We build painting machines and sell them through dealers to contract paint shops that spray metalwork and furniture.
Their sprayers are hard to replace, so we need a floor-mounted six-axis painting robot arm.

1. Volume is 300 a year. We are machine builders working in small batches: no tooling that needs thousands of parts, and two fitters with a hoist assemble each arm.
2. It carries 10 kg, gun included, with the centre of mass up to 75 mm ahead of the tool face and 50 mm off its axis. The tool face follows ISO 9409-1-50-4-M6.
3. The tool face reaches 2.0 m from the upright turning axis. The arm swings through at least 270°, and the tool can point 100° away from the forearm's line.
4. Speeds are at least 120°/s on the three main axes and 360°/s at the wrist.
5. The gun returns to a taught point within 1 mm.
6. The booth is Zone 1, full of solvent vapour. IEC 60079 and ISO 10218-1 apply. Painting can start within 4 minutes of switching on.
7. Our cabinet outside the booth supplies 200 V three-phase, up to 5 kVA. Clean air comes at 0.5 MPa.
8. A bought 1.5 kg colour valve rides on the arm, with at most 1.2 m of hose to the gun. The gun sprays from 200 mm, and nothing may touch the work.
9. Overspray settles everywhere, and the outside is wiped with solvent daily.
10. The arm weighs at most 320 kg and takes at most 700 x 600 mm of floor. It stands on four M20 anchors on a 440 mm square and arrives whole, lifted by slings.
11. A dealer can change a motor with hand tools, then reset that axis to zero without measuring equipment.

---

Two needs shape this arm more than the payload does: vapour that must never meet a live motor, and paint that settles in every gap. I start with those, then size the axes.

**Keeping vapour away from the motors**

Six flameproof motors are one answer. Four of them would sit at or near the elbow. If each were 5 kg heavier, the shoulder would carry another 20 x 9.81 x 0.83 = 163 N m, which it cannot spare, as the sums below show. So I use ordinary servomotors inside hollow castings that are flushed with clean air and held at 0.05 bar. The chambers hold about 108 litres. Five changes at 180 l/min take 5 x 108 / 180 = 3 minutes, inside the 4 allowed. Three 6 x 4 mm tubes carry air beyond the shoulder, elbow and wrist motors, and it sweeps back through the turret to an exhaust in the base.

Covers therefore need gaskets and every turning joint a lip seal, in FKM, which bears hydrocarbon solvents but swells in ketones and acetates. Only the turret's cap, which carries a stop and two lifting eyes, is bolted metal to metal on liquid gasket. The cast covers' screws sit in open flutes or in plugged counterbores. Round bosses lift the cable covers' outer counterbores out of the sloping edges, where a flat plug would stand about 5 mm proud on one side.

**A wrist with only round seams**

A forked wrist needs fewer gears, but paint collects between its cheeks. I choose three shells that turn on each other at round seams. The two middle seams are slanted 30° and geared together to turn equally and oppositely, so they act as one bend. The tool tilts up to 4 x 30 = 120°. A slant of 25° would give exactly 100°, with nothing in hand.

Motors inside the wrist would take cables and purge air through joints that turn 520°. I put three 400 W motors behind the forearm and drive the wrist through concentric shafts: a 27.5 mm tube, a 19.5 mm tube and an 8 mm rod. Unsupported over 0.73 m, the rod would whirl at about 1,800 rpm, below its 3,333 rpm running speed. An acetal bush at mid-length raises that to about 7,000.

The shafts and their bevel gears fill the wrist's centre, so the paint hoses run outside.

**Reach and torque**

The shoulder stands 300 mm ahead of the turning axis and 500 mm up. The lower arm is 830 mm long. The tool face is 1,062 mm ahead of the elbow and 210 mm above it, so full reach is 300 + 830 + √(1,062² + 210²) = 2,213 mm. The elbow opens to 170°, just past full stretch.

My mass estimates are 54 kg for the lower arm, 43 for the forearm and 15 for the wrist. With the valve and tool, the stretched shoulder carries 9.81 x (54 x 0.5 + 43 x 1.03 + 1.5 x 1.49 + 15 x 1.70 + 10 x 1.97) = 1,165 N m with the forearm level, and about 1,195 with it dipped some 20°, which brings its raised masses further out. The cycloidal reducer is rated at 1,300 and peaks at 2,500. Its 2.5 kW motor gives 12 x 145 = 1,740 N m before losses up to its rated speed, about 2,000 rpm, and must run at 2,900 for 120°/s. Lifting at that speed fully stretched takes 1,195 x 2.09 = 2.5 kW before losses, the motor's whole rating, so it suits strokes, not continuous running.

The elbow carries 9.81 x (43 x 0.2 + 1.5 x 0.66 + 15 x 0.87 + 10 x 1.14) = 334 N m with the forearm level and about 365 with it dipped, against 412. The turret has no weight to lift. Its 1.5 kW motor drives a hollow reducer through a 92:28 gear pair, 121:1 in all, and cables rise through the middle.

At the wrist, the tool's centre of mass is at most 255 mm from the bend's centre: 25 N m, plus about 5 for the tip, against 34. Roll adds a 45 mm offset and reaches about 37 N m of 39, the tightest margin in the arm. The tool axis needs 98 x 0.05 = 4.9 of 16 N m. All three use strain wave reducers.

**Structure**

I carry each arm from one side, on its reducer's own main bearings. A thin bearing on the other side only keeps the cable sleeve central in its seal. A fork would need a second strong bearing there, where I want the cables. The lower arm is a box 160 mm wide, tapering from 244 to 176 mm deep, with 8 mm walls. Its bending stress beyond the hub is about 3 MPa at full stretch, so strength does not set the wall.

At 300 a year, sand casting suits these hollow shapes: patterns are modest and cores form the air chambers. The arms, turret, covers and shells are A356, with draft, rounded corners and machined seats. Heavy bosses need chills or risers. The base is grey iron, where weight loads no axis. Its cable window is sunk 40 mm, so the connectors hardly project. At full stretch the arm's tilting moment is about 1.6 kN m, or 1.6 / 0.62 = 2.6 kN on one anchor when it points over a corner. What an emergency stop adds has to be worked out.

Small plates are milled or laser-cut, and hubs are turned. Spur gears are hobbed and bevels milled, in 16MnCr5, then hardened and ground. The tool flange is turned brass. Motors, reducers, bearings, seals, valve and gun are bought.

Each main joint has end stops. An overrun of the turret at full speed and reach brings an estimated 43 kN onto a 32 mm pin with two flats. Acting 27 mm up, on a section modulus of 2,700 mm³, that is 430 MPa, which quenched and tempered 42CrMo4, yielding at 750, bears. The wrist axes have no stops and rely on the controller's limits.

**Cables, hoses and the order of building**

Looms cross each main joint along its axis, tied on both sides, and twist at most 750° per metre. That is all the earth wire bears, so it needs a life test, and a longer free length if it fails. They part at plugs under the shoulder's cable cover. One earth bond runs from stud to stud, past bearings and paint, to the gun.

Two sleeved bundles of supply hoses lie outside, with slack for the swing. The valve sits near the forearm's nose, and 930 mm of hose leads on to the gun.

The base comes first, then turret and reducer, shoulder drive, cap, lower arm and elbow drive. The forearm and wrist are built on a bench and bolted on whole. The arm's looms, wrist motors and covers follow. Each wrist motor withdraws with its pinion: the largest is 49.5 mm across and the hole 50.08. The bend motor's pinion also slides through the tool axis's wheel, so the teeth of those two wheels must stand in line. Paired 4 mm holes beside each axis's joint line up at zero and take a pegged gauge.

**Against the brief**

- **Payload:** not shown yet. On estimated masses, shoulder and roll hold 92% and 95% of their rating before any acceleration. Weighing and a duty sum must confirm them, or their reducers must grow. The tool face has the standard's nominal sizes; the H7 fit of its centring bore and the h8 of the rim round it must still go into the model.
- **Reach, swing and tilt:** met, at 2,213 mm, 300° and 120° against 2,000, 270 and 100.
- **Speed:** geared for 120, 120 and 130°/s, then 360, 360 and 400°/s, but not yet shown. The main motors must turn at up to 2,900 rpm and the wrist's at 4,490, above their rated 2,000 and 3,000 or so; their makers' speed limits must be checked. Full speed at full stretch is for short strokes only, and with several axes loaded at once it must yield to the supply's limit.
- **Return within 1 mm:** to be tested. One arcminute at the turret already moves the tool face 0.64 mm, so the errors of all six axes must first be added up.
- **Vapour and standards:** purge time is met at 3 minutes, but Zone 1 is missed as yet. The encoders' 3.6 V backup cell stays live when the purge is off, so its circuit needs its own approval for the zone. For that, a limiter at the cell has to be worked out that keeps any spark too weak to light vapour, and the charge that the encoders store beyond it must be checked. Leakage and all other conformity are to be tested.
- **Supply:** to be tested. The motors total 6.2 kW, so they cannot all run at rated power on 5 kVA. The controller therefore caps their joint draw, which slows strokes that load several axes at once. The air is met: the purge needs 1.5 bar of the 5 supplied.
- **Gun hose:** met, at 930 mm of the 1,200 allowed. With the forearm level and the gun pointing down, the loop hangs 100 to 130 mm below the nozzle, clear of work at 200 mm; other poses are to be tested. With two wrist axes at their ends together it bends to about 18 mm radius, where 24 is usual. That keeps the loop short, but a cracked hose would spill solvent paint, so the controller bars that corner. Its limits are to be found with a hose fitted, and cost the gun a little turn.
- **Cleaning:** to be tested. The buyer must first say which solvents the shops use; ketones or acetates call for another rubber. Motors and gears are enclosed, but the sleeved hoses are hard to wipe, so their sleeves open along a zip and are changed when fouled. The wrist's seven screw counterbores have sloping mouths that no flat plug fits. They are filled flush with polysulphide sealant, which is cut out to reach the screws; how it bears the daily solvent is part of the test. The three in the first wrist shell are sunk to leave 4 mm over their screws, since 1 mm would not hold the filling.
- **Mass:** about 290 kg estimated against 320, too close to call met before it is weighed.
- **Floor and lifting:** the base takes about 604 x 496 mm of the 700 x 600 allowed and has its four M20 anchor holes on the 440 mm square, so both are met. Two eyes on the turret and one removable eye on the forearm take the slings; the balance is to be tried.
- **Service:** to be tested. The shoulder, elbow and wrist motors each lie under one cover, but the brake leaves with the motor, and a prop can slip. So the arm is first folded right back and its brakes are let go one at a time: it settles the last degree onto the shoulder's back stop and the elbow's inner one. There its own weight holds it, the shoulder with 9.81 x (54 x 0.39 + 43 x 0.39 - 1.5 x 0.09 - 15 x 0.24 - 10 x 0.50) = 285 N m and the elbow with about 365. Someone leaning hard on the gun could still tip it forward, so a lashing strap goes over the forearm and hooks into the turret's two eyes. For a wrist motor, the gun is also let down to hang. A dead shoulder or elbow motor cannot fold its own joint. The arm is then hung where it stands from a hand chain hoist, slung at the elbow for the shoulder motor and at the forearm's nose for the elbow motor, before that motor is loosened; this too is part of the test. The turret motor lies under the cap, a longer job. The back stop and the eyes come off with the cap, so another way to secure the arm must be worked out. The strap and the pegged gauges for setting zero, one for each axis, are to come with the arm but aren't in the model yet.
- **Volume:** 300 a year suits the processes chosen. Two fitters' assembly time is to be tested.

The model that follows lacks the backup cell's limiter, the tool face's fits, the strap and the gauges, which must be added before release.

design.py (build123d, millimetres) builds the pieces and their assembly, and ends with product, the parts list, where each made piece names the folder of its shop programs. Its other words: bodies: what moves as one, the first standing still; joins: how the copies of a body hold; joints: a tree, each at 0 in the pose drawn; couples: gears, screws, belts and cables; order: each copy with the way it comes from, and how far; show: about six seconds of the product at work; stands: false if it is held, hung or bolted down; mounted: what a wall, door or bench holds; yearly: how many are made in a year; spec: the ratings, loads, sizes and flows of such a product; drives: what moves each axis; tools: tool points with their payload; harnesses: wires and cables with their ends, holds and runs, cut to length; tolerances: datums, sizes and fits that matter, by piece. Part 1 of 5:

FILE: design.py
"""Six-axis painting robot with pressurised motor chambers and a three-shell roll wrist."""
import itertools
import math
from collections import Counter, namedtuple
from functools import cache

from build123d import *


# ---- Skeleton
SHOULDER_X, SHOULDER_Z = 300, 500  # L axis from the S axis and the floor
LOWER_ARM = 830  # L axis to U axis
ELBOW_RISE = 210  # U axis to R axis
FOREARM = 750  # U axis to the roll seam
ROLL_LEG, BEND_LEG, TIP_LEG = 72, 90, 55  # roll seam, three crossings of the wrist axes, end of the tip shell
SLANT = 30  # between the R axis and the first bend axis

# ---- Pose
BASE_TURN, LEAN, DIP, ROLL, BEND = 5, 44.5, 23, 70, -10
TOOL_TURN = 110  # the gun's hoses lie unwound when R and T are at zero

# ---- Fits and fastenings
PLAY = 0.02  # on the radius of turned slip fits
SLIP = 0.08  # on the diameter of pilots in milled seats
TIGHT = 0.008  # on the diameter of small bearings' seats; four times that round the cable sleeves' bearings
EASY = 0.012  # on the diameter of an outer ring that slides
SHIM, GEAR_SHIM, WAVE_WASHER_H, SMALL_WAVE_H = 0.3, 0.5, 2.2, 0.9  # shims are picked or lapped to set each bevel pair's backlash
WEAR_WALL, SEAL_LEAD = 0.5, 3  # wear sleeves under the seals' lips, and the chamfer before them
JOINT_DOWEL, CAP_DOWEL, HUB_DOWEL = (10, 30), (10, 20), (6, 16)  # diameter and length
ROLL_O_RING, PIN_O_RING = (135, 3), (28, 2.5)  # bore and cord, squeezed by a fifth in their grooves
GASKET, GASKET_GAP = 1, 0.8  # free and squeezed
DRAFT_ANGLE = 1.2
DRAFT = math.tan(math.radians(DRAFT_ANGLE))
COVER_WALL, BLEND = 6, 8
FLUTE_R, FLUTE_FLOOR = 10, 14  # the hollows in which cover screws sit
PITCH = {3: 0.5, 4: 0.7, 5: 0.8, 6: 1, 8: 1.25, 10: 1.5, 12: 1.75}
CLEARANCE = {3: 3.4, 4: 4.5, 5: 5.5, 6: 6.6, 8: 9, 10: 11, 12: 13.5}
HEAD = {3: 5.5, 4: 7, 5: 8.5, 6: 10, 8: 13, 10: 16, 12: 18}
HEX_KEY = {3: 2.5, 4: 3, 5: 4, 6: 5, 8: 6, 10: 8, 12: 10}

# ---- Base
BASE_R, BASE_H, BASE_WALL, BASE_EDGE = 228, 200, 10, 16
BASE_REAR = 338
BASE_FRONT, BASE_FRONT_HALF, BASE_FRONT_H = 248, 92, 160
SIDE_ANGLE = 250  # the way that the side with the window faces
FOOT, FOOT_H, ANCHORS = 496, 20, 440
DECK_UNDER = 176  # boss under the S reducer
FLOOR_HOLE, FLOOR_PLATE, FLOOR_RECESS = 330, 376, 9
WINDOW_BACK, WINDOW_Z, WINDOW_W, WINDOW_H, WINDOW_DEPTH = 175, 92, 146, 110, 40
HATCH_Z, HATCH_W, HATCH_H = 100, 164, 124
RIM = 20  # a plate's seat round its opening
SEAL_RING_D, SEAL_RING_TOP = 260, 222
TUBE_D, TUBE_FLANGE = 50, 84  # cable tube
BOARD_W, BOARD_H, BOARD_T, BOARD_HOLE, BOARD_STAND = 110, 72, 1.6, 3.2, 10

# ---- Turret and its covers
TURRET_R, TURRET_LOW, TURRET_TOP, TURRET_WALL = 186, 202, 400, 9
S_CASE_Z, MOTOR_DECK = 250, 335
S_MODULE, S_GEAR_TEETH, S_PINION_TEETH, S_GEAR_Z, S_FACE = 1.5, 92, 28, 284, 18
S_MOTOR_X = -S_MODULE * (S_GEAR_TEETH + S_PINION_TEETH) / 2
CAP_H, CAP_STEP, CAP_SCREW_R, CAP_DOWEL_PROUD = 148, 94, 175, 8
EYE_X, EYE_Y, EYE_SEAT, CAP_PAD_T = 97, 114, 105, 28
DRUM_R, DRUM_FACE, DRUM_END, MOTOR_COVER_H = 140, 42, 190, 150

# ---- End stops, 1 to 1.5 degrees beyond each range
# S and U: a steel pin runs in a track whose ends hold long polyurethane pads. L: the arm meets a pad on a cast seat at each end.
S_STOP_R, S_TRACK_W, S_LUG_HALF, S_PAD_ANGLE, S_PAD_H = 165, 24, 4, 19, 44
U_STOP_R, U_TRACK_W, U_TRACK_DEPTH, U_PAD_FACES, U_PAD_ANGLE, U_PAD_H = 88, 22, 16, (12.5, 177.5), 30, 15
STOP_PIN_D, STOP_PAD_W, U_PIN_FLANGE = 20, 16, 6
S_PIN_D, S_PIN_FLATS, S_PIN_H, S_PIN_DEPTH, S_PIN_TAIL = 32, 19, 50, 50, 9  # an overrun at full speed and reach gives 530 J, 43 kN and 430 MPa
KEEPER_W, KEEPER_L, KEEPER_T, KEEPER_BITE = 24, 36, 4, 4  # holds the S pin, which comes out downward behind the hatch
BUFFER_W, BUFFER_L, BUFFER_H, BUFFER_GRIP, BUFFER_SUNK = 24, 70, 32, 6, 16
L_STOP_R, L_STOP_ANGLE, STOP_LUG_R, STOP_RIB_X = 155, 253, 164, 193

# ---- Cable covers at shoulder and elbow: a drum with a tail
Keyhole = namedtuple("Keyhole", "r tail low high height edge port bolts keeper post")  # the keeper screw holds the plate while the cover is off
SHOULDER_DUCT = Keyhole(DRUM_R, 264, -77, -3, 73, 15, (-218, -46, 46, 36), ((-254, -67), (-254, -13), (-182, -67)), (-182, -17), (-84, -52))
ELBOW_DUCT = Keyhole(108, 238, -40, 40, 66, 13, (-188, 0, 50, 40), ((-228, -30), (-228, 30), (-148, -30)), (-148, 26), (-124, -10))
DUCT_PLATE, SLEEVE_D, SLEEVE_BORE, SLEEVE_L = 10, 100, 78, 24
SHOULDER_PLATE_Y, ELBOW_PLATE_Y = -128, 113
HOSE_D, HOSE_PITCH = 22, 28

# ---- Lower arm: x along it, z to its back
HUB_NEAR, HUB_FAR = -125, 40
BEAM_NEAR, BEAM_FAR, BEAM_ROOT, BEAM_TIP, ARM_WALL = -95, 65, 122, 88, 8
HEAD_R, HEAD_NEAR, HEAD_FAR = 115, -100, 35
HUB_FACED, ELBOW_FACED, LUG_FACED = 288, 236, 208  # the faces that run 2 apart at shoulder and elbow are machined to these diameters
LUG_RELIEF = 2  # the lug's rim, which no cutter reaches under the gear case, is cast this much farther back
U_SEAT_Y = -22
DOME_RIM, DOME_H, COLLAR_L, COLLAR_HALF, COLLAR_H = 100, 146, 186, 87, 72
WEB, SPOT_FACE = 16, 2  # under the screws of a reducer's output
U_PORT, TIE_BAR = (-137, 0, 42, 104), 8  # under the dome's collar, with a bar across it for the cable ties

# ---- Upper arm: x along it, z up
CASE_HALF, CASE_LOW, CASE_TOP, CASE_REAR, CASE_FRONT, CASE_EDGE = 110, 122, 314, -15, 246, 15
CASE_MID = (CASE_LOW + CASE_TOP) / 2
LUG_R, LUG_FACE = 112, 37
NOSE_R, NOSE_START, NOSE_END, NOSE_FLANGE, NOSE_PILOT, NOSE_PCD = 93, 612, 707, 12, 124, 152
REAR_COVER_L = 200
VALVE_X, VALVE_PAD = 660, 307
CLAMP_X, CLAMP_Y, CLAMP_TURN = 110, -55, 66
LEDGE_X, MOTOR_PLATE_T, MOTOR_PLATE_W, MOTOR_PLATE_H = 60, 20, 176, 152
BULKHEAD_X, HUB_BEARING_X, CASE_SEAL_X, BULKHEAD_END, BULKHEAD_CORE = 107, 110, 127, 131, 32  # the front wall of the gears' grease bath
LIFT_X = 74
SPUR_MODULE, SPUR_FACE = 1.5, 10
PINION_TEETH, WHEEL_TEETH = {"R": 27, "B": 31, "T": 31}, {"R": 33, "B": 29, "T": 29}  # the motors reach 3670, 4490 and 3120 rpm
SPUR_CENTRES = SPUR_MODULE * (PINION_TEETH["R"] + WHEEL_TEETH["R"]) / 2
SPUR_AT = {"T": 63, "B": 77, "R": 91}  # where each wheel's teeth begin, along the arm
MOTOR_ANGLE = {"R": 0, "B": 120, "T": 240}
MOTOR_FACE = LEDGE_X - MOTOR_PLATE_T
PINION_START = MOTOR_FACE + 6
SHAFTS = {"R": (27.5, 23, 109, 684.5), "B": (19.5, 15, 85, 742), "T": (8, 0, 58, 813.5)}  # ground diameter, bore, from, to

# ---- Wrist
SEAM_R, TIP_R = 72, 50
SEAM = BEND_LEG / 2 - 0.5  # a shell's edge from its crossing
R_SEAT, B_SEAT, T_SEAT = -30, 46.5, 37  # reducer flanges
WEDGE = 24.5  # floors of the bend shell from its crossing
RING_SEAT, RING_W, TIP_HUB_W = 35.5, 15, 19  # crossed roller bearing from that crossing
BEND_HUB_W = 15
BEVEL_MODULE, BEVEL_BACK, BEVEL_PIN, RING_BEVEL_BACK = 1.5, 19, 15, 15  # from the apex
Bevel = namedtuple("Bevel", "teeth cone face backlash", defaults=(0.24,))
SMALL_BEVEL, MITRE_BEVEL = Bevel(19, 90 - SLANT / 2, 3.8), Bevel(19, 90 - SLANT, 4.2)
RING_BEVEL, COUPLING_BEVEL = Bevel(29, 90 - SLANT / 2, 4.8), Bevel(75, 90 - SLANT, 9, 0.04)  # the coupling pair lies after the reducer
FLANGE_D, FLANGE_H = 92, 27

# ---- Bought drives
Cycloid = namedtuple("Cycloid", "od body flange pcd screw output count out_screw dowel_r")
L_REDUCER, U_REDUCER = Cycloid(240, 182, 22, 216, 10, 150, 10, 12, 64), Cycloid(190, 156, 22, 174, 8, 124, 8, 10, 52)
CYCLOID_OUT, CYCLOID_BACK, CYCLOID_MOTOR, OUTPUT_PCD = 48, 20, 58, 88  # from the seat of the case
S_OD, S_BODY, S_CARRIER, S_LENGTH, S_CASE_PCD, S_CARRIER_PCD = 250, 199, 176, 75, 228, 142
S_SEAT_Z = BASE_H - 3
Wave = namedtuple("Wave", "od flange pcd screw body depth out out_d out_pcd count shaft bore in_d in_pcd")
R_REDUCER = Wave(115, 9, 102, 4, 90, 27.5, 21, 76, 57, 12, 35, 29, 42, 35.5)
B_REDUCER = Wave(95, 8, 84, 3, 74, 25.5, 19, 62, 46, 8, 26, 21, 34, 27.5)
T_REDUCER = Wave(84, 7, 74, 3, 64, 16, 20, 54, 42, 8, 8, 0, 0, 0)
WAVE_INPUT = 6  # the input end stands this far behind the body
Servo = namedtuple("Servo", "square flange pilot pcd screw shaft reach key length")
SERVOS = {"S": Servo(130, 14, 110, 145, 8, 24, 50, 8, 185), "L": Servo(130, 14, 110, 145, 8, 24, 50, 8, 225),
          "U": Servo(130, 14, 110, 145, 8, 24, 50, 8, 148), "wrist": Servo(60, 8, 50, 70, 5, 14, 30, 5, 145)}
KEY_RISE = {2: 0.8, 5: 2, 8: 3}  # how far a DIN 6885 key stands out of its shaft


# ======== Planes and patterns
def level(z, way=1, x=0, y=0):
    """A plane square to Z that looks up or down."""
    return Plane((x, y, z), x_dir=(1, 0, 0), z_dir=(0, 0, way))


def across(y, way=-1, x=0, z=0):
    """A plane square to Y; looking toward -Y its own axes are X and Z."""
    return Plane((x, y, z), x_dir=(1, 0, 0), z_dir=(0, way, 0))


def along(x, way=1, z=ELBOW_RISE):
    """A plane square to the upper arm, with its own X up."""
    return Plane((x, 0, z), x_dir=(0, 0, 1), z_dir=(way, 0, 0))


def polar(r, angle):
    return r * math.cos(math.radians(angle)), r * math.sin(math.radians(angle))


def radial(r, angle, z, frame=Plane.XY):
    """A plane that looks outward from the axis of a frame."""
    return Plane(frame.location * Plane((*polar(r, angle), z), x_dir=(*polar(1, angle + 90), 0), z_dir=(*polar(1, angle), 0)).location)


def circle(pcd, count, start=0):
    return [polar(pcd / 2, start + 360 * k / count) for k in range(count)]


def corners(w, h):
    return [(-w / 2, -h / 2), (w / 2, -h / 2), (w / 2, h / 2), (-w / 2, h / 2)]


def oblong(u, v, w, h, r):
    """Outline of a rectangle with round corners: (u, v, radius) at each corner."""
    return [(u + a, v + b, r) for a, b in corners(w, h)]


def inset(points, by):
    """A counter-clockwise outline moved inward."""
    out = []
    for a, b, c in zip(points[-1:] + points, points, points[1:] + points):
        m, n = (Vector(p[1] - q[1], q[0] - p[0]).normalized() for p, q in ((a, b), (b, c)))
        shift = (m + n) * (by / (1 + m.dot(n)))
        out.append((b[0] + shift.X, b[1] + shift.Y, *(r and max(r - by, 3) for r in b[2:])))
    return out


def chamfered(points):
    """A profile in which each (r, z, c) is broken by a chamfer c."""
    out = []
    for a, b, c in zip(points[-1:] + points, points, points[1:] + points):
        ways = [(Vector(p[:2]) - Vector(b[:2])).normalized() * b[2] for p in (a, c)] if len(b) > 2 else [Vector()]
        out += [(b[0] + w.X, b[1] + w.Y) for w in ways]
    return out


def band(inner, outer, low, high):
    """Profile of a plain ring, from its diameters."""
    return [(inner / 2, low), (outer / 2, low), (outer / 2, high), (inner / 2, high)]


def seal_boss(d, root, end, lead):
    """Profile of a boss whose wear sleeve brings it to d."""
    return [(0, root), (d / 2 - WEAR_WALL, root), (d / 2 - WEAR_WALL, end, lead), (0, end)]


CENTRE = [(0, 0)]


# ======== Features, added to the part that is being built
def sketch(points, plane=Plane.XY):
    with BuildSketch() as outline:
        Polygon(*[p[:2] for p in points], align=None)
        for r in {p[2] for p in points if len(p) > 2 and p[2]}:
            fillet([v for v in outline.vertices() if any(p[2:] == (r,) and math.dist(p[:2], (v.X, v.Y)) < 1e-4 for p in points)], r)
    return plane * outline.sketch.face()


def spin(profile, plane=Plane.XY, mode=Mode.ADD, rounded=False):
    """Revolves (r, z) points about the plane's normal; a third number is a chamfer, or if rounded a radius."""
    section = sketch(profile if rounded else chamfered(profile), Plane(plane.origin, x_dir=plane.x_dir, z_dir=-plane.y_dir))
    revolve(section, Axis(plane.origin, plane.z_dir), mode=mode)


def prism(points, height, plane=Plane.XY, mode=Mode.ADD):
    extrude(sketch(points, plane), height, dir=plane.z_dir, mode=mode)


def taper(points, levels, plane=Plane.XY, mode=Mode.ADD):
    """Lofts an outline through (height, inset) levels: draft and edge bevels."""
    loft([sketch(inset(points, by), plane.offset(z)) for z, by in levels], ruled=True, mode=mode)


def sector(profile, start, angle, plane=Plane.XY, mode=Mode.ADD):
    section = sketch(chamfered(profile), Plane(plane.location * Rot(0, 0, start) * Plane.XZ.location))
    revolve(section, Axis(plane.origin, plane.z_dir), angle, mode=mode)


def flutes(spots, top, wall=0):
    """Cuts a hollow over each (x, y, outward angle) screw of a cover; with wall, the rib behind it out of the cover's room."""
    r, low = FLUTE_R + wall, -2 if wall else FLUTE_FLOOR
    with BuildPart() as flute:
        taper([(-r, -r, r - 1), (40, -r - 4, 0), (40, r + 4, 0), (-r, r, r - 1)], [(low, 0), (top, (low - top) * DRAFT)])
    add([Pos(x, y) * Rot(0, 0, angle) * flute.part for x, y, angle in spots], mode=Mode.SUBTRACT)


Seat = namedtuple("Seat", "plane d depth island lead", defaults=(0, 0.8))  # a round milled recess below a plane


def recess(seats):
    cuts = []
    for plane, d, depth, island, lead in seats:
        mouth = [(d / 2, -lead), (d / 2 + lead, 0)] if lead else [(d / 2, 0)]
        with BuildPart() as cut:
            spin([(island / 2, -depth), (d / 2, -depth), *mouth, (island / 2, 0)], plane)
        cuts.append(cut.part)
    add(cuts, mode=Mode.SUBTRACT)


Drilling = namedtuple("Drilling", "at out d depth tap thread kind")  # kind: point, flat or ream


def drilled(plane, points, d, depth, kind="point", tap=0, thread=0):
    return [Drilling(plane.from_local_coords(p[:2]), plane.z_dir, d, depth, tap, thread, kind) for p in points]


def tapped(plane, points, m, thread):
    return drilled(plane, points, round(m - PITCH[m] + 0.01, 1), thread + 3 * PITCH[m], tap=m, thread=thread)


def passing(plane, points, m, depth, sunk=0):
    """Clearance holes, counterbored if sunk."""
    return drilled(plane, points * bool(sunk), HEAD[m] + (0.5 if m < 5 else 1), sunk, "flat") + drilled(plane, points, CLEARANCE[m], depth + 0.5)


def zero_mark(plane, proud=0):
    """One of two gauge holes that stand in line across a seam when its axis is at zero."""
    return drilled(plane.offset(proud), CENTRE, 4, 6 + proud, "ream")


def earth_seat(plane):
    """A bare spot face and the thread for an earth stud."""
    return drilled(plane, CENTRE, 14, 1, "flat") + tapped(plane, CENTRE, 6, 11)


def grease_port(plane, depth, thread=14):
    return [hole._replace(depth=depth) for hole in tapped(plane, CENTRE, 10, thread)]


def clocking_slot(plane, dowel, turn=0):
    """Takes a dowel closely across its length only."""
    with BuildSketch(plane) as slot:
        SlotOverall(dowel + 2, dowel + PLAY, rotation=turn)
    return slot.sketch.face()


@cache
def drill_body(d, depth, tap, thread, kind):
    point = 0 if kind == "flat" else d / 2 / math.tan(math.radians(70))
    mouth = [(d / 2, -thread), (tap / 2, -thread), (tap / 2, 0)] if tap else [(d / 2, 0)]
    with BuildPart() as body:
        spin([(0, -depth - point), (d / 2, -depth), *mouth, (0, 0)])
    return body.part


def drill(holes):
    for flat in (True, False):
        if bodies := [Plane(h.at, z_dir=h.out) * drill_body(*h[2:]) for h in holes if (h.kind == "flat") == flat]:
            add(bodies, mode=Mode.SUBTRACT)


def keyway_top(bore, key):
    return bore / 2 + KEY_RISE[key] + 0.3


def keyway(bore, key, low, high):
    """DIN 6885 keyway through a hub, on +X."""
    top = keyway_top(bore, key)
    prism(oblong(top / 2, 0, top, key, 0), high - low, level(low), Mode.SUBTRACT)


def key_slot(shaft, key, middle, length, mode):
    """A round-ended key, or its seat, on +X of a shaft."""
    with BuildSketch(Plane.YZ.offset(shaft / 2 + KEY_RISE[key])) as slot:
        with Locations((0, middle)):
            SlotOverall(length, key, rotation=90)
    extrude(slot.sketch, -key, mode=mode)


def spur_teeth(module, teeth, low, high):
    """Cuts involute gaps, 20 degrees, with a tooth on +X."""
    pitch_r = module * teeth / 2
    base, root, tip = pitch_r * math.cos(math.radians(20)), pitch_r - 1.25 * module, pitch_r + 1.1 * module
    unrolled = lambda r: math.tan(a := math.acos(min(base / r, 1))) - a
    half_gap = lambda r: math.degrees((math.pi / 4 + 0.025) * module / pitch_r - unrolled(pitch_r) + unrolled(r))
    radii = (max(base, root + 0.2 * module), pitch_r, tip)
    with BuildSketch(level(low)) as gap:
        with BuildLine():
            left, right = ([polar(r, side * half_gap(r)) for r in radii] for side in (1, -1))
            ThreePointArc(*left)
            ThreePointArc(*right)
            Polyline(left[0], polar(root, half_gap(radii[0])), polar(root, -half_gap(radii[0])), right[0])
            Line(left[2], right[2])
        make_face()
    cutter = Solid.extrude(gap.sketch.face(), (0, 0, high - low))
    add([Rot(0, 0, 360 * (k + 0.5) / teeth) * cutter for k in range(teeth)], mode=Mode.SUBTRACT)


def bevel_point(gear, height, side=0.0, inward=0.0):
    """A point of a bevel gear whose apex is the origin: height over the pitch cone, and inward from the heel."""
    cone = math.radians(gear.cone)
    heel = BEVEL_MODULE * gear.teeth / 2 / math.sin(cone)
    return Vector(heel * math.sin(cone) + height * math.cos(cone), side, height * math.sin(cone) - heel * math.cos(cone)) * (1 - inward / heel)


def bevel_flank(gear):
    """(height, half width) of a stub-tooth gap at the heel: root, pitch line and beyond the tip."""
    angle, half = math.radians(20), (math.pi * BEVEL_MODULE + gear.backlash) / 4
    curvature = BEVEL_MODULE * gear.teeth / 2 / math.cos(math.radians(gear.cone)) * math.sin(angle)
    return [(h, half + h * math.tan(angle) + max(h, 0) ** 2 / (1.7 * curvature)) for h in (-BEVEL_MODULE, 0, BEVEL_MODULE)]


def bevel_tips(gear):
    """(r, z) of the tips at the heel and at the toe."""
    return [(round(p.X, 2), round(p.Z, 2)) for p in (bevel_point(gear, 0.8 * BEVEL_MODULE, 0, s) for s in (0, gear.face))]


def bevel_teeth(gear):
    """Cuts the gaps, with a tooth on +X."""
    section = bevel_flank(gear) + [(h, -w) for h, w in reversed(bevel_flank(gear))]
    gap = Solid.make_loft([Wire.make_polygon([bevel_point(gear, h, w, s) for h, w in section]) for s in (-2.5, gear.face + 0.6)], ruled=True)
    add([Rot(0, 0, 360 * (k + 0.5) / gear.teeth) * gap for k in range(gear.teeth)], mode=Mode.SUBTRACT)


# ======== Faces and screw patterns that two pieces share
WINDOW = Plane(radial(BASE_R - WINDOW_DEPTH, SIDE_ANGLE, WINDOW_Z).location * Pos(-WINDOW_BACK, 0))
HATCH = radial(BASE_REAR, 180, HATCH_Z)
SHOULDER = across(0, 1, SHOULDER_X, SHOULDER_Z)
ELBOW = across(0, 1, LOWER_ARM)
FIRST_SLANT = Plane(Pos(0, 0, ROLL_LEG) * Rot(0, SLANT, 0))  # in the roll shell
SECOND_SLANT = Plane(Rot(0, -2 * SLANT, 0))  # in the bend shell
TOOL_AXIS = Plane(Rot(0, SLANT, 0))  # in the tip shell

FLOOR_SCREWS = circle(356, 12, 15)
ENTRY_SCREWS = corners(WINDOW_W - 26, WINDOW_H - 26) + [(10, (WINDOW_H - RIM) / 2), (10, (RIM - WINDOW_H) / 2)]
ENTRIES = {"power": (-25, 9, 40), "encoder": (13, -18, 25), "inlet": (40, 20, 14), "exhaust": (41, -8, 14)}  # place and hole
ENTRY_EARTH = (14, 20)
HATCH_SCREWS = corners(HATCH_W - RIM, HATCH_H - RIM) + [(0, (HATCH_H - RIM) / 2), (0, (RIM - HATCH_H) / 2)]
BOARD_SCREWS = corners(BOARD_W - 10, BOARD_H - 10)
CELL_PEGS = [(-8.5, -21), (8.5, -21)]
BASE_POST = (-135, 55)
EARTH_SPOTS = [level(DECK_UNDER, -1, *polar(85, 198)), radial(BASE_REAR, 180, 12), level(DECK_UNDER, -1, *polar(85, 234))]  # inside, outside and for the bonds
DECK_EARTH, SHOULDER_EARTH, HEAD_EARTH = level(MOTOR_DECK - 2, 1, 90, -30), (-105, 20), polar(80, 100)
LEDGE_EARTH, NOSE_EARTH_TILT = (45, -80), 35
NOSE_EARTH = radial(NOSE_R, -NOSE_EARTH_TILT, VALVE_X, along(0))
TUBE_SCREWS = circle(68, 4, 45)
S_STOP, U_STOP = (-S_STOP_R, 0), (-U_STOP_R, 0)
KEEPER_SEAT, KEEPER_SCREWS = level(BASE_H - S_PIN_DEPTH + SPOT_FACE, -1, (S_PIN_D + KEEPER_W) / 2 - KEEPER_BITE - S_STOP_R), [(3, -9), (3, 9)]
DRAIN_R, DRAIN_ANGLE, DRAIN_Z, DRAIN_SLANT = 105, 300, 160, 50  # the S reducer's spent grease leaves from under it through the base
U_STOP_SCREWS, BUFFER_SCREWS, ELBOW_DOWEL = circle(38, 4, 45), [(0, -16), (0, 16)], (-150, 0)
S_MARK, L_MARK, T_MARK = 212, 20, 90 + TOOL_TURN  # the angles of the zero marks
S_CARRIER_SCREWS, S_CASE_SCREWS, S_GEAR_SCREWS = circle(S_CARRIER_PCD, 10), circle(S_CASE_PCD, 12, 15), circle(72, 6)
BRACKET_SCREWS, DECK_BRACKET = [(24, -9), (24, 9)], (10, 42)
CAP_FLUTES = [(*polar(CAP_SCREW_R, a), a) for a in (11.25 + 22.5 * k for k in (1, *range(3, 15)))]  # none under the hub or the eye bolt
CAP_DOWELS = [polar(CAP_SCREW_R, a) for a in (-67.5, 67.5)]  # in line with the back buffer, whose side force they take
EYES = [(EYE_X, -EYE_Y), (EYE_X, EYE_Y)]
CAP_SLOPE = [(36, CAP_H), (150, 38)]
CAP_BUFFER = Plane((Vector(CAP_SLOPE[0][0], 0, CAP_H) * 3 + Vector(CAP_SLOPE[1][0], 0, CAP_SLOPE[1][1])) / 4, x_dir=(CAP_SLOPE[1][0] - CAP_SLOPE[0][0], 0, CAP_SLOPE[1][1] - CAP_H),
                   z_dir=(CAP_H - CAP_SLOPE[1][1], 0, CAP_SLOPE[1][0] - CAP_SLOPE[0][0])).offset(-BUFFER_SUNK)
TURRET_BUFFER = Plane(radial(-BUFFER_H, L_STOP_ANGLE + 90, 0, across(0, -1, SHOULDER_X, SHOULDER_Z)).location * Pos(-L_STOP_R, 0))
CAP_PAD = across(SHOULDER_PLATE_Y + GASKET_GAP, -1, SHOULDER_X, SHOULDER_Z - TURRET_TOP)
ELBOW_PAD = across(ELBOW_PLATE_Y - GASKET_GAP, 1, LOWER_ARM)
MOTOR_COVER_FLUTES = [(*polar(127, a), a) for a in range(0, 360, 45)]
DOME_FLUTES = [(*polar(106, a), a) for a in (0, 90, 270)] + [(-100, 78, 100), (-100, -78, 260), (10 - COLLAR_L, 0, 180)]
REAR_FLUTES = [(u, side * 100, side * 90) for side in (1, -1) for u in (-36, 36)] + [(side * 87, v, 90 - side * 90) for side in (1, -1) for v in (-54, 54)]
SLEEVE_SCREWS = circle(89, 4, 45)
TIE_MOUNT_SPOTS = [(HOSE_PITCH * lane - 188, -40) for lane in (0, 1)]
PLATE_POST, PLATE_DIFFUSER, NECK_POST = (44, 58), (44, -58), (-68, 60)
L_POST, U_POST = (77, 0), polar(80, -25)  # beyond the motors, under the purge diffusers
LEDGE_SCREWS, LEDGE_DOWELS = corners(136, 160), [(20, 81), (20, -81)]
NOSE_POCKETS = [polar(82, a) for a in (60, 120, 240, 300)]
NOSE_SCREWS, NOSE_DOWEL = circle(NOSE_PCD, 6, 30), (NOSE_PCD / 2, 0)  # driven from the front, before the R seal goes in
VALVE_SCREWS, VALVE_FEET = [(-28, 0), (28, 0)], [(-22, -48), (22, -48)]
CLAMP_PCD = 76
CLAMP_SCREWS = circle(CLAMP_PCD, 2, 90 + CLAMP_TURN)
ROLL_ANGLES, ROLL_DOWEL = (85, 205, 325), 180
BEND_SCREWS, BEND_DOWEL = [polar(24, a) for a in (45, -45)], (24, 0)
TIP_SCREWS, TIP_DOWEL = {side: [polar(39, angle), polar(39, -angle)] for side, angle in (("inner", 15), ("outer", 135))}, polar(39, 75)
RING_SCREWS = circle(45, 8, 22.5)
TOOL_SCREWS, TOOL_DOWEL = circle(50, 4, 45), [(25, 0)]  # ISO 9409-1-50-4-M6
GUN_SCREWS = [(-12, 0), (12, 0)]


def motor_screws(servo):
    return circle(servo.pcd, 4, 45)


def case_screws(unit):
    return circle(unit.pcd, 12)


def output_screws(unit):
    return circle(getattr(unit, "out_pcd", OUTPUT_PCD), unit.count, 180 / unit.count)


def output_dowels(unit):
    return circle(2 * unit.dowel_r, 2)


def output_slots(unit, seat):
    """An arm takes the two dowels of its reducer's output in radial slots: they clock it and share the torque, and the pilot centres it"""
    with BuildSketch(seat) as slots:
        with Locations(*output_dowels(unit)):
            SlotOverall(JOINT_DOWEL[0] + 2, JOINT_DOWEL[0] + PLAY)
    return slots.sketch.faces()


def input_screws(unit):
    return circle(unit.in_pcd, 6)


def duct_screws(duct):
    return circle(2 * duct.r - 46, 5)


def pad_screws(duct):
    return [*duct.bolts, duct.keeper]


# ======== Base
@cache
def base_body(wall=0):
    """The outside of the base, or with wall its room."""
    low, top = FOOT_H if wall else 0, BASE_H - 1.2 * wall
    flare = (top - low - BASE_EDGE) * DRAFT
    r, rear = BASE_R - wall + flare, BASE_REAR - 5 - wall + flare
    x, y = polar(r, SIDE_ANGLE)
    half = -y - (rear + x) * math.tan(math.radians(270 - SIDE_ANGLE))
    with BuildPart() as body:
        with BuildSketch(level(low)):
            with BuildLine():
                ThreePointArc((x, y), (r, 0), (x, -y))
                FilletPolyline((x, -y), (-rear, half), (-rear, -half), (x, y), radius=26 + flare)
            make_face()
        extrude(amount=top - low, taper=DRAFT_ANGLE)
        fillet(body.edges().group_by(Axis.Z)[-1], BASE_EDGE)
    return body.part


@cache
def base_outside():
    with BuildPart() as base:
        add(base_body())
        taper(oblong(BASE_FRONT - 40, 0, 80, 2 * BASE_FRONT_HALF, 10), [(0, -3), (BASE_FRONT_H - 4, 0), (BASE_FRONT_H, 4)])
        fillet(base.edges(Select.NEW), BLEND / 2)
        taper(oblong(0, 0, FOOT, FOOT, 28), [(0, 0), (FOOT_H, FOOT_H * DRAFT)])
        fillet(base.edges(Select.NEW), BLEND)
        taper(oblong(-BASE_REAR + 10, 0, 20, HATCH_W + 8, 4), [(0, 0), (HATCH_Z + HATCH_H / 2 + 4, 0)])
    return base.part


@cache
def base_room():
    with BuildPart() as room:
        add(base_body(BASE_WALL))
        prism(oblong(BASE_FRONT - 50, 0, 80, 2 * (BASE_FRONT_HALF - BASE_WALL), 8), BASE_FRONT_H - FOOT_H - 16, level(FOOT_H + 4))
        spin([(0, DECK_UNDER), (96, DECK_UNDER), (126, BASE_H), (0, BASE_H)], mode=Mode.SUBTRACT)
        for spot, r, low in ((BASE_POST, 10, DECK_UNDER), ((6 - S_STOP_R, 0), 34, BASE_H - S_PIN_DEPTH)):
            spin([(0, low), (r, low), (r + 4, BASE_H), (0, BASE_H)], level(0, 1, *spot), Mode.SUBTRACT)
        prism(oblong(*S_STOP, 14, 2 * BASE_R, 0), 8 - S_PIN_DEPTH, level(BASE_H), Mode.SUBTRACT)  # a rib carries the stop pin's moment into the walls
        prism(oblong(0, 14, 22, 52, 10), BASE_R, radial(DRAIN_R - 12, DRAIN_ANGLE, DRAIN_Z + 2), Mode.SUBTRACT)  # and one holds the drain
        spin([(0, FOOT_H - 1), (FLOOR_PLATE / 2 + 6, FOOT_H - 1), (FLOOR_PLATE / 2, FOOT_H + 5), (0, FOOT_H + 5)], mode=Mode.SUBTRACT)
        taper(oblong(-15, -15, WINDOW_W + 50, WINDOW_H + 50, 24), [(-15, 6), (-9, 0), (56, 0)], WINDOW, Mode.SUBTRACT)
        prism(oblong(0, 0, WINDOW_W - 2 * RIM, WINDOW_H - 2 * RIM, 12), 22, WINDOW.offset(-18))
        prism(oblong(0, 0, WINDOW_W, WINDOW_H, 18), WINDOW_DEPTH + 4, WINDOW.offset(2))
        prism(oblong(0, 0, HATCH_W, HATCH_H, 8), -16, HATCH, Mode.SUBTRACT)
        prism(oblong(0, 0, HATCH_W - 2 * RIM, HATCH_H - 2 * RIM, 6), -45, HATCH.offset(6))
        spin(band(0, FLOOR_HOLE, -4, FOOT_H + 7))
        spin([(0, -1), (S_PIN_D / 2 + 3, -1), (S_PIN_D / 2 - 2, 9), (0, 9)], level(BASE_H - S_PIN_DEPTH, 1, *S_STOP))  # leads the pin's O-ring in
    return room.part


BASE_SEATS = [Seat(level(SEAL_RING_TOP), SEAL_RING_D - 24, SEAL_RING_TOP - BASE_H), Seat(level(BASE_H), S_CARRIER + SLIP, BASE_H - S_SEAT_Z),
              Seat(level(S_SEAT_Z), TUBE_FLANGE, 9), Seat(level(S_SEAT_Z - 9), TUBE_D - 4, 13, lead=0), Seat(level(0, -1), FLOOR_PLATE + 4, FLOOR_RECESS)]
S_PIN_SEAT = Seat(level(BASE_H, 1, *S_STOP), S_PIN_D, S_PIN_DEPTH + 1, lead=1)
DRAIN_MOUTH = Plane(Rot(0, 0, DRAIN_ANGLE) * Pos(DRAIN_R, 0, BASE_H) * Rot(0, -DRAIN_SLANT, 0))
BASE_PLUGS = [radial(BASE_R + 1, DRAIN_ANGLE, DRAIN_Z), Plane((BASE_FRONT - 18, -BASE_FRONT_HALF - 1, 132), z_dir=(0, -1, 0)),
              Plane(radial(BASE_R + 1, SIDE_ANGLE, 168).location * Pos(-240, 0))]  # the S reducer's drain, and two leak test ports


def base_holes():
    return (drilled(level(0, -1), corners(ANCHORS, ANCHORS), 22, FOOT_H + 1)  # for M20 anchors
            + drilled(level(0, -1), [(ANCHORS / 2, 170), (ANCHORS / 2, -170)], 12, FOOT_H + 3, "ream")
            + passing(level(DECK_UNDER, -1), S_CARRIER_SCREWS, 12, S_SEAT_Z - DECK_UNDER, 1) + tapped(level(DECK_UNDER, -1, *BASE_POST), CENTRE, 6, 12)
            + tapped(level(FLOOR_RECESS, -1), FLOOR_SCREWS, 5, 9.5) + tapped(level(S_SEAT_Z - 9), TUBE_SCREWS, 4, 8)
            + drilled(KEEPER_SEAT.offset(SPOT_FACE), CENTRE, 42, SPOT_FACE, "flat") + tapped(KEEPER_SEAT, KEEPER_SCREWS, 6, 10) + zero_mark(level(BASE_H, 1, *polar(TURRET_R + 10, S_MARK)))
            + tapped(WINDOW, ENTRY_SCREWS, 5, 9.5) + tapped(HATCH, HATCH_SCREWS, 5, 9.5) + [h for port in BASE_PLUGS[1:] for h in tapped(port, CENTRE, 10, 15)]
            + grease_port(BASE_PLUGS[0], 84) + drilled(DRAIN_MOUTH.offset(5), CENTRE, 7, (BASE_H - DRAIN_Z) / math.cos(math.radians(DRAIN_SLANT)) + 5)
            + [h for spot in EARTH_SPOTS for h in earth_seat(spot)])


def make_base():
    with BuildPart() as base:
        add(base_outside())
        spin(seal_boss(SEAL_RING_D, BASE_H, SEAL_RING_TOP, SEAL_LEAD))
        add(base_room(), mode=Mode.SUBTRACT)
        prism(oblong(0, 0, WINDOW_W - 2, WINDOW_H - 2, 17), 3, WINDOW, Mode.SUBTRACT)
        recess([*BASE_SEATS, S_PIN_SEAT])
        drill(base_holes())
    return base.part


def flat_piece(outline, thickness, holes, openings=()):
    """A plate or gasket: outline and openings are corner lists, or diameters about the origin; holes are (points, diameter)."""
    with BuildPart() as plate:
        with BuildSketch():
            for shape, mode in [(outline, Mode.ADD)] + [(o, Mode.SUBTRACT) for o in openings]:
                add(sketch(shape), mode=mode) if isinstance(shape, list) else Circle(shape / 2, mode=mode)
            for points, d in holes:
                with Locations(*[p[:2] for p in points]):
                    Circle(d / 2, mode=Mode.SUBTRACT)
        extrude(amount=thickness)
    return plate.part


PLATE_T = 3


def make_floor_plate():
    return flat_piece(FLOOR_PLATE, PLATE_T, [(FLOOR_SCREWS, 6)])


def make_floor_gasket():
    return flat_piece(FLOOR_PLATE, GASKET, [(FLOOR_SCREWS, 6)], [FLOOR_HOLE])


def make_entry_plate():
    return flat_piece(oblong(0, 0, WINDOW_W - 6, WINDOW_H - 6, 15), PLATE_T, [(ENTRY_SCREWS, 6)] + [([e], e[2] + 0.4) for e in ENTRIES.values()])


def make_entry_gasket():
    return flat_piece(oblong(0, 0, WINDOW_W - 6, WINDOW_H - 6, 15), GASKET, [(ENTRY_SCREWS, 6)], [oblong(0, 0, WINDOW_W - 2 * RIM, WINDOW_H - 2 * RIM, 12)])


def make_hatch():
    return flat_piece(oblong(0, 0, HATCH_W, HATCH_H, 8), PLATE_T, [(HATCH_SCREWS, 6), (BOARD_SCREWS, CLEARANCE[3])])


def make_hatch_gasket():
    return flat_piece(oblong(0, 0, HATCH_W, HATCH_H, 8), GASKET, [(HATCH_SCREWS, 6)], [oblong(0, 0, HATCH_W - 2 * RIM, HATCH_H - 2 * RIM, 6)])


def make_s_stop_keeper():
    return flat_piece(oblong(0, 0, KEEPER_W, KEEPER_L, 4), KEEPER_T, [(KEEPER_SCREWS, CLEARANCE[6])])


def make_encoder_board():  # junction of the six encoders, with their backup cell
    return flat_piece(oblong(0, 0, BOARD_W, BOARD_H, 0), BOARD_T, [(BOARD_SCREWS, BOARD_HOLE), (CELL_PEGS, 3.2)])


# ======== Turret
STRUT = [(120, 214), (176, 214), (366, 378), (300, 470), (204, 397), (120, 397)]
CABLE_WAY = [(60, 326), (190, 326), (290, 368), (270, 460), (200, 396), (60, 396)]  # to the L motor
BUFFER_SEAT, BUFFER_SEAT_H = oblong(-2, -3, BUFFER_W + 6, BUFFER_L + 10, 3), 56  # under the front buffer


@cache
def turret_outside():
    with BuildPart() as turret:
        spin(band(0, 2 * TURRET_R, TURRET_LOW, TURRET_TOP))
        spin([(0, DRUM_FACE), (DRUM_R, DRUM_FACE), (DRUM_R - 3, DRUM_END), (0, DRUM_END)], SHOULDER)
        taper(STRUT, [(-DRUM_FACE, 0), (-96, 1.2), (-100, 5)], across(0))
        taper(CABLE_WAY, [(-90, 0), (-150, 1.3), (-156, 7)], across(0))
        prism(BUFFER_SEAT, -BUFFER_SEAT_H, TURRET_BUFFER)
    return turret.part


@cache
def turret_room():
    """The cored hollows: gear and motor chambers of both axes, the stops' track and the cable way."""
    r = TURRET_R - TURRET_WALL
    with BuildPart() as room:
        spin([(0, TURRET_LOW - 4), (124, TURRET_LOW - 4), (124, S_CASE_Z - 3), (96, S_CASE_Z - 3), (96, S_CASE_Z + 29), (128, S_CASE_Z + 29), (140, S_CASE_Z + 18),
              (r, S_CASE_Z + 18, 5), (r, MOTOR_DECK - 20, 5), (22, MOTOR_DECK - 20), (22, MOTOR_DECK - 2), (r, MOTOR_DECK - 2, 5), (r, TURRET_TOP - 30),
              (r - 12, TURRET_TOP - 20), (r - 12, TURRET_TOP + 4), (0, TURRET_TOP + 4)])
        prism(oblong(S_MOTOR_X + 32, 0, 200, 136, 24), 4, level(MOTOR_DECK - 4), Mode.SUBTRACT)
        track = S_STOP_R - S_TRACK_W / 2
        sector([(track, TURRET_LOW - 4), (r, TURRET_LOW - 4), (r, S_CASE_Z + 6, 5), (track, S_CASE_Z + 6, 5)], S_LUG_HALF, 360 - 2 * S_LUG_HALF)
        spin([(0, DRUM_FACE - 4), (87, DRUM_FACE - 4), (87, DRUM_FACE + 36, 5), (51, DRUM_FACE + 36), (51, DRUM_FACE + CYCLOID_MOTOR), (88, DRUM_FACE + CYCLOID_MOTOR),
              (100, DRUM_FACE + 30), (DRUM_R - 10, DRUM_FACE + 30, 5), (DRUM_R - 12, DRUM_END - 30), (117, DRUM_END - 20), (117, DRUM_END + 4), (0, DRUM_END + 4)], SHOULDER)
        prism([(100, 340, 5), (188, 340, 5), (262, 385, 5), (230, 415, 5), (200, 386, 5), (100, 386, 5)], -42, across(104))
    return room.part


TURRET_SEATS = [Seat(level(TURRET_LOW, -1), SEAL_RING_D + 30, 18), Seat(level(TURRET_LOW + 18, -1), SEAL_RING_D + 6, S_CASE_Z - TURRET_LOW - 18, lead=0),
                Seat(level(S_CASE_Z, -1), S_BODY + SLIP, 30), Seat(level(MOTOR_DECK, 1, S_MOTOR_X), SERVOS["S"].pilot + SLIP, 6), Seat(level(MOTOR_DECK - 6, 1, S_MOTOR_X), 52, 15, lead=0),
                Seat(level(MOTOR_DECK), TUBE_D + 12, 8), Seat(level(MOTOR_DECK - 8), TUBE_D + 3, 13, lead=0),
                Seat(across(DRUM_FACE, -1, SHOULDER_X, SHOULDER_Z), L_REDUCER.body + SLIP, CYCLOID_BACK + 2), Seat(SHOULDER.offset(DRUM_FACE + CYCLOID_MOTOR), SERVOS["L"].pilot + SLIP, 23)]
TURRET_PLUGS = [radial(TURRET_R, S_MARK, 364), *[radial(TURRET_R, a, 290) for a in (170, 100)], radial(DRUM_R, 315, DRUM_FACE + 22, SHOULDER)]  # leak test; S grease in, and its vent; L grease in
SIGHT_HOLE = radial(TURRET_R, 80, S_CASE_Z - 14)  # the S stop pin is looked at as it passes here


def turret_holes():
    face = across(DRUM_FACE, -1, SHOULDER_X, SHOULDER_Z)
    return (tapped(level(S_CASE_Z, -1), S_CASE_SCREWS, 10, 20.5) + tapped(level(MOTOR_DECK, 1, S_MOTOR_X), motor_screws(SERVOS["S"]), 8, 13)
            + tapped(level(MOTOR_DECK, 1, *DECK_BRACKET), BRACKET_SCREWS, 5, 11.5) + tapped(level(TURRET_TOP), CAP_FLUTES, 6, 13)
            + tapped(face, case_screws(L_REDUCER), 10, 20.5) + tapped(TURRET_BUFFER, BUFFER_SCREWS, 6, 12) + tapped(SHOULDER.offset(DRUM_FACE + CYCLOID_MOTOR), motor_screws(SERVOS["L"]), 8, 13)
            + tapped(SHOULDER.offset(DRUM_END), MOTOR_COVER_FLUTES, 6, 12) + tapped(SHOULDER.offset(DRUM_FACE + CYCLOID_MOTOR), [L_POST], 6, 10)
            + zero_mark(radial(TURRET_R, S_MARK, TURRET_LOW + 26)) + zero_mark(radial(DRUM_R, L_MARK, DRUM_FACE + 10, SHOULDER))
            + drilled(level(TURRET_TOP), CAP_DOWELS, CAP_DOWEL[0] - 0.03, CAP_DOWEL[1] - CAP_DOWEL_PROUD + 1, "ream") + earth_seat(DECK_EARTH)
            + drilled(SIGHT_HOLE, CENTRE, HEAD[6] + 1, TURRET_WALL + 2) + [h for port, depth in zip(TURRET_PLUGS, (17, 17, 17, 56)) for h in grease_port(port, depth)])


def make_turret():
    with BuildPart() as turret:
        add(turret_outside())
        add(turret_room(), mode=Mode.SUBTRACT)
        recess(TURRET_SEATS)
        drill(turret_holes())
    return turret.part


def cap_body(wall=0):
    """The outside of the turret's cap, or with wall its room."""
    r, top, low = TURRET_R - wall, CAP_H - wall, -1 if wall else 0
    (x0, z0), (x1, z1) = CAP_SLOPE
    pad_x, pad_y = SHOULDER_X - SHOULDER_DUCT.tail - 2, CAP_PAD.origin.Y
    with BuildPart() as body:
        spin([(0, low), (r, low), (r - 3.5, top, 20 - wall / 2), (0, top)], rounded=True)
        spin([(260 - wall, CAP_STEP - wall), (320, CAP_STEP - wall), (320, CAP_H + 1), (252 - wall, CAP_H + 1), (258 - wall, CAP_H - 9)], level(0, 1, 0, 100), Mode.SUBTRACT)
        foot = [(x1 + 4, -5), (220, -5)] if wall else [(x1 + 4, 9), (220, 9)]
        prism([(x - 1.4 * wall, z) for x, z in [(2 * x0 - x1, 2 * z0 - z1), (x1, z1), *foot, (220, 2 * z0 - z1)]], 400, across(200), Mode.SUBTRACT)
        if not wall:
            taper(oblong(80, pad_y + 8, 100, 40, 8), [(4, -2), (EYE_SEAT, 0)])
            prism([(122, EYE_SEAT + 1), (133, EYE_SEAT - 10), (133, EYE_SEAT + 1)], 50, across(pad_y + 32), Mode.SUBTRACT)  # the lower arm passes here as it goes on
            spin([(0, 4), (22, 4), (17, EYE_SEAT), (0, EYE_SEAT)], level(0, 1, *EYES[1]))
            taper(oblong(0, 0, BUFFER_W + 4, BUFFER_L + 4, 3), [(0, 0), (BUFFER_SUNK + 1, -BUFFER_SUNK - 3)], CAP_BUFFER, Mode.SUBTRACT)  # seat of the back buffer
        else:
            spin([(0, EYE_SEAT - 38), (14, EYE_SEAT - 38), (17, CAP_H), (0, CAP_H)], level(0, 1, *EYES[1]), Mode.SUBTRACT)
            spin([(0, -2), (13, -2), (13, FLUTE_FLOOR + 8, 8), (0, FLUTE_FLOOR + 8)], level(0, 1, *CAP_DOWELS[1]), Mode.SUBTRACT)
            taper(oblong(0, 0, BUFFER_W + 12, BUFFER_L + 12, 8), [(-14, 0), (BUFFER_SUNK, -BUFFER_SUNK - 15)], CAP_BUFFER, Mode.SUBTRACT)
        notch = oblong(pad_x + 100 - wall, pad_y - 50 + 3 * wall, 200, 100, 0)
        taper(notch, [(-2, 0), (CAP_H + 2, -CAP_H * DRAFT)] if wall else [(FLUTE_FLOOR, 0), (CAP_H + 2, 0)], mode=Mode.SUBTRACT)
        flutes([f for f in CAP_FLUTES if f[0] < pad_x + 10 or f[1] > pad_y], CAP_H + 2, wall)
        if not wall:
            for x in (-88, -28):
                spin([(0, CAP_STEP), (8, CAP_STEP), (10, CAP_H + 1), (0, CAP_H + 1)], level(0, 1, x, 100 - math.sqrt(264 ** 2 - x * x)), Mode.SUBTRACT)
    return body.part


@cache
def turret_cap_casting():
    with BuildPart() as cap:
        add(cap_body())
        add(cap_body(COVER_WALL + 2), mode=Mode.SUBTRACT)
    return cap.part


CAP_PLUGS = [level(CAP_H, 1, x, 35) for x in (-38, -86)]  # for a pressure gauge and a gas sampler


def cap_dowel_slot():
    return clocking_slot(level(0, -1, *CAP_DOWELS[1]), CAP_DOWEL[0], 90)


def turret_cap_holes():
    return (passing(level(0, -1), [(x, -y) for x, y, _ in CAP_FLUTES], 6, FLUTE_FLOOR) + tapped(level(EYE_SEAT), EYES, 12, 23.5)
            + tapped(CAP_PAD, pad_screws(SHOULDER_DUCT), 6, 12) + tapped(CAP_BUFFER, BUFFER_SCREWS, 6, 17) + [h for port in CAP_PLUGS for h in tapped(port, CENTRE, 10, 14)]
            + drilled(level(0, -1, *CAP_DOWELS[0]), CENTRE, CAP_DOWEL[0], CAP_DOWEL_PROUD + 1, "ream"))


def make_turret_cap():  # it carries a stop and the lifting eyes, so it is bolted metal to metal
    with BuildPart() as cap:
        add(turret_cap_casting())
        prism(oblong(*SHOULDER_DUCT.port, 10), -CAP_PAD_T, CAP_PAD, Mode.SUBTRACT)
        extrude(cap_dowel_slot(), CAP_DOWEL_PROUD + 1, dir=(0, 0, 1), mode=Mode.SUBTRACT)
        drill(turret_cap_holes())
    return cap.part


@cache
def motor_cover_casting():
    with BuildPart() as cover:
        for wall in (0, COVER_WALL):
            r, top = DRUM_R - 3 - wall, MOTOR_COVER_H - wall
            with BuildPart(mode=Mode.SUBTRACT if wall else Mode.ADD):
                spin([(0, -bool(wall)), (r, -bool(wall)), (r - 3.5, top, 22 - wall / 2), (0, top)], rounded=True)
                flutes(MOTOR_COVER_FLUTES, MOTOR_COVER_H + 2, wall)
    return cover.part


def cover_holes(spots):
    return passing(level(0, -1), spots, 6, FLUTE_FLOOR)


def make_shoulder_motor_cover():
    with BuildPart() as cover:
        add(motor_cover_casting())
        drill(cover_holes(MOTOR_COVER_FLUTES))
    return cover.part


def make_motor_cover_gasket():
    return flat_piece(2 * DRUM_R - 7, GASKET, [(MOTOR_COVER_FLUTES, 7)], [234])


# ======== Cable covers of shoulder and elbow; z = 0 is the face toward the arm
def keyhole(duct, by=0.0, z=0.0):
    with BuildSketch() as outline:
        Circle(duct.r - by)
        with Locations((by - duct.tail, duct.low + by)):
            Rectangle(duct.tail, duct.high - duct.low - 2 * by, align=(Align.MIN, Align.MIN))
        turns = outline.vertices().sort_by(Axis.X)
        fillet(turns[:2], max(10 - by, 3))
        fillet([v for v in outline.vertices() if any((v.center() - t.center()).length < 1e-4 for t in turns[2:4])], 12 + by)
    return level(z) * outline.sketch.face()

DUCT_BOSS, DUCT_BOLT_SEAT = [(-9, -9, 8), (20, -9, 0), (20, 9, 0), (-9, 9, 8)], 15


@cache
def duct_cover_casting(duct):
    with BuildPart() as cover:
        for wall in (0, COVER_WALL):
            top, lean = duct.height - wall, duct.height * DRAFT
            edge = duct.edge - 0.6 * wall
            with BuildPart(mode=Mode.SUBTRACT if wall else Mode.ADD):
                loft([keyhole(duct, wall + by, z) for z, by in ((-bool(wall), 0), (top - edge, lean), (top, lean + edge))], ruled=True)
                for spot in duct.bolts * (not wall):  # bosses that stand out of the sloping edge, so that plugs lie flush in them
                    spin([(0, DUCT_BOLT_SEAT), (9, DUCT_BOLT_SEAT), (8, duct.height), (0, duct.height)], level(0, 1, *spot))
                if wall:  # screw bosses
                    for spot in duct.bolts:
                        spin([(0, -2), (9, -2), (11, duct.height), (0, duct.height)], level(0, 1, *spot), Mode.SUBTRACT)
                    for spot in duct_screws(duct):
                        taper(DUCT_BOSS, [(-2, 0), (duct.height, -2)], Plane(spot, x_dir=spot), Mode.SUBTRACT)
                    for spot in TIE_MOUNT_SPOTS * (duct is SHOULDER_DUCT):
                        spin([(0, top - 8), (6, top - 8), (8, duct.height), (0, duct.height)], level(0, 1, *spot), Mode.SUBTRACT)
    return cover.part


def duct_cover_holes(duct):
    screws = [*duct_screws(duct), *duct.bolts]
    return (passing(level(0, -1), [(u, -v) for u, v in screws], 6, DUCT_BOLT_SEAT) + drilled(level(duct.height), screws, HEAD[6] + 1, duct.height - DUCT_BOLT_SEAT, "flat")
            + tapped(level(duct.height), TIE_MOUNT_SPOTS * (duct is SHOULDER_DUCT), 5, 8.5))


def duct_cover(duct):
    with BuildPart() as cover:
        add(duct_cover_casting(duct))
        drill(duct_cover_holes(duct))
    return cover.part


def make_shoulder_cable_cover():
    return duct_cover(SHOULDER_DUCT)


def make_elbow_cable_cover():
    return duct_cover(ELBOW_DUCT)


SLEEVE_SEAT = Seat(level(0, -1), SLEEVE_D + SLIP, 2, lead=0.5)


def elbow_dowel_slot():
    """The dowel takes the stop's force into the arm, and leaves the plate to be centred by its sleeve."""
    with BuildSketch(level(0, -1, *ELBOW_DOWEL)) as slot:
        SlotOverall(JOINT_DOWEL[0] + 3, JOINT_DOWEL[0] + PLAY)
    return slot.sketch.face()


def duct_plate_holes(duct):
    stop = level(0, -1, *U_STOP)
    return (tapped(level(0, -1), duct_screws(duct), 6, DUCT_PLATE + 2) + passing(level(0, -1), SLEEVE_SCREWS, 4, DUCT_PLATE)
            + passing(level(0, -1), [(u, -v) for u, v in pad_screws(duct)], 6, DUCT_PLATE) + tapped(level(0, -1, *duct.post), CENTRE, 6, DUCT_PLATE + 2)
            + tapped(level(0, -1, *SHOULDER_EARTH), CENTRE, 6, DUCT_PLATE + 2) * (duct is SHOULDER_DUCT)
            + (tapped(stop, U_STOP_SCREWS, 6, DUCT_PLATE + 2) + drilled(stop, CENTRE, STOP_PIN_D, DUCT_PLATE + 2, "ream")) * (duct is ELBOW_DUCT))


def duct_plate(duct):
    with BuildPart() as plate:
        extrude(keyhole(duct), DUCT_PLATE)
        spin(band(0, SLEEVE_BORE, 0, DUCT_PLATE), mode=Mode.SUBTRACT)
        prism(oblong(*duct.port, 10), DUCT_PLATE, mode=Mode.SUBTRACT)
        recess([SLEEVE_SEAT])
        if duct is ELBOW_DUCT:
            extrude(elbow_dowel_slot(), DUCT_PLATE, dir=(0, 0, 1), mode=Mode.SUBTRACT)
        drill(duct_plate_holes(duct))
    return plate.part


def make_shoulder_plate():
    return duct_plate(SHOULDER_DUCT)


def make_elbow_plate():
    return duct_plate(ELBOW_DUCT)


def duct_gasket(duct):
    with BuildPart() as gasket:
        with BuildSketch():
            add(keyhole(duct))
            add(keyhole(duct, 8), mode=Mode.SUBTRACT)
            add([sketch(DUCT_BOSS, Plane(spot, x_dir=spot)) for spot in duct_screws(duct)])
            with Locations(*duct.bolts):
                Circle(8)
            with Locations(*duct_screws(duct), *duct.bolts):
                Circle(3.5, mode=Mode.SUBTRACT)
        extrude(amount=GASKET)
    return gasket.part


def make_shoulder_cover_gasket():
    return duct_gasket(SHOULDER_DUCT)


def make_elbow_cover_gasket():
    return duct_gasket(ELBOW_DUCT)


def port_pad(duct):
    """Outline of the face that the tail of a cable cover is screwed to."""
    front = duct.bolts[2][0] + 10
    return oblong((front - duct.tail) / 2, (duct.low + duct.high) / 2, front + duct.tail, duct.high - duct.low, 10)


def make_shoulder_port_gasket():
    return flat_piece(port_pad(SHOULDER_DUCT), GASKET, [(pad_screws(SHOULDER_DUCT), 7)], [oblong(*SHOULDER_DUCT.port, 10)])


def make_elbow_port_gasket():
    return flat_piece(port_pad(ELBOW_DUCT), GASKET, [(pad_screws(ELBOW_DUCT), 7), ([ELBOW_DOWEL], JOINT_DOWEL[0] + 1)], [oblong(*ELBOW_DUCT.port, 10)])
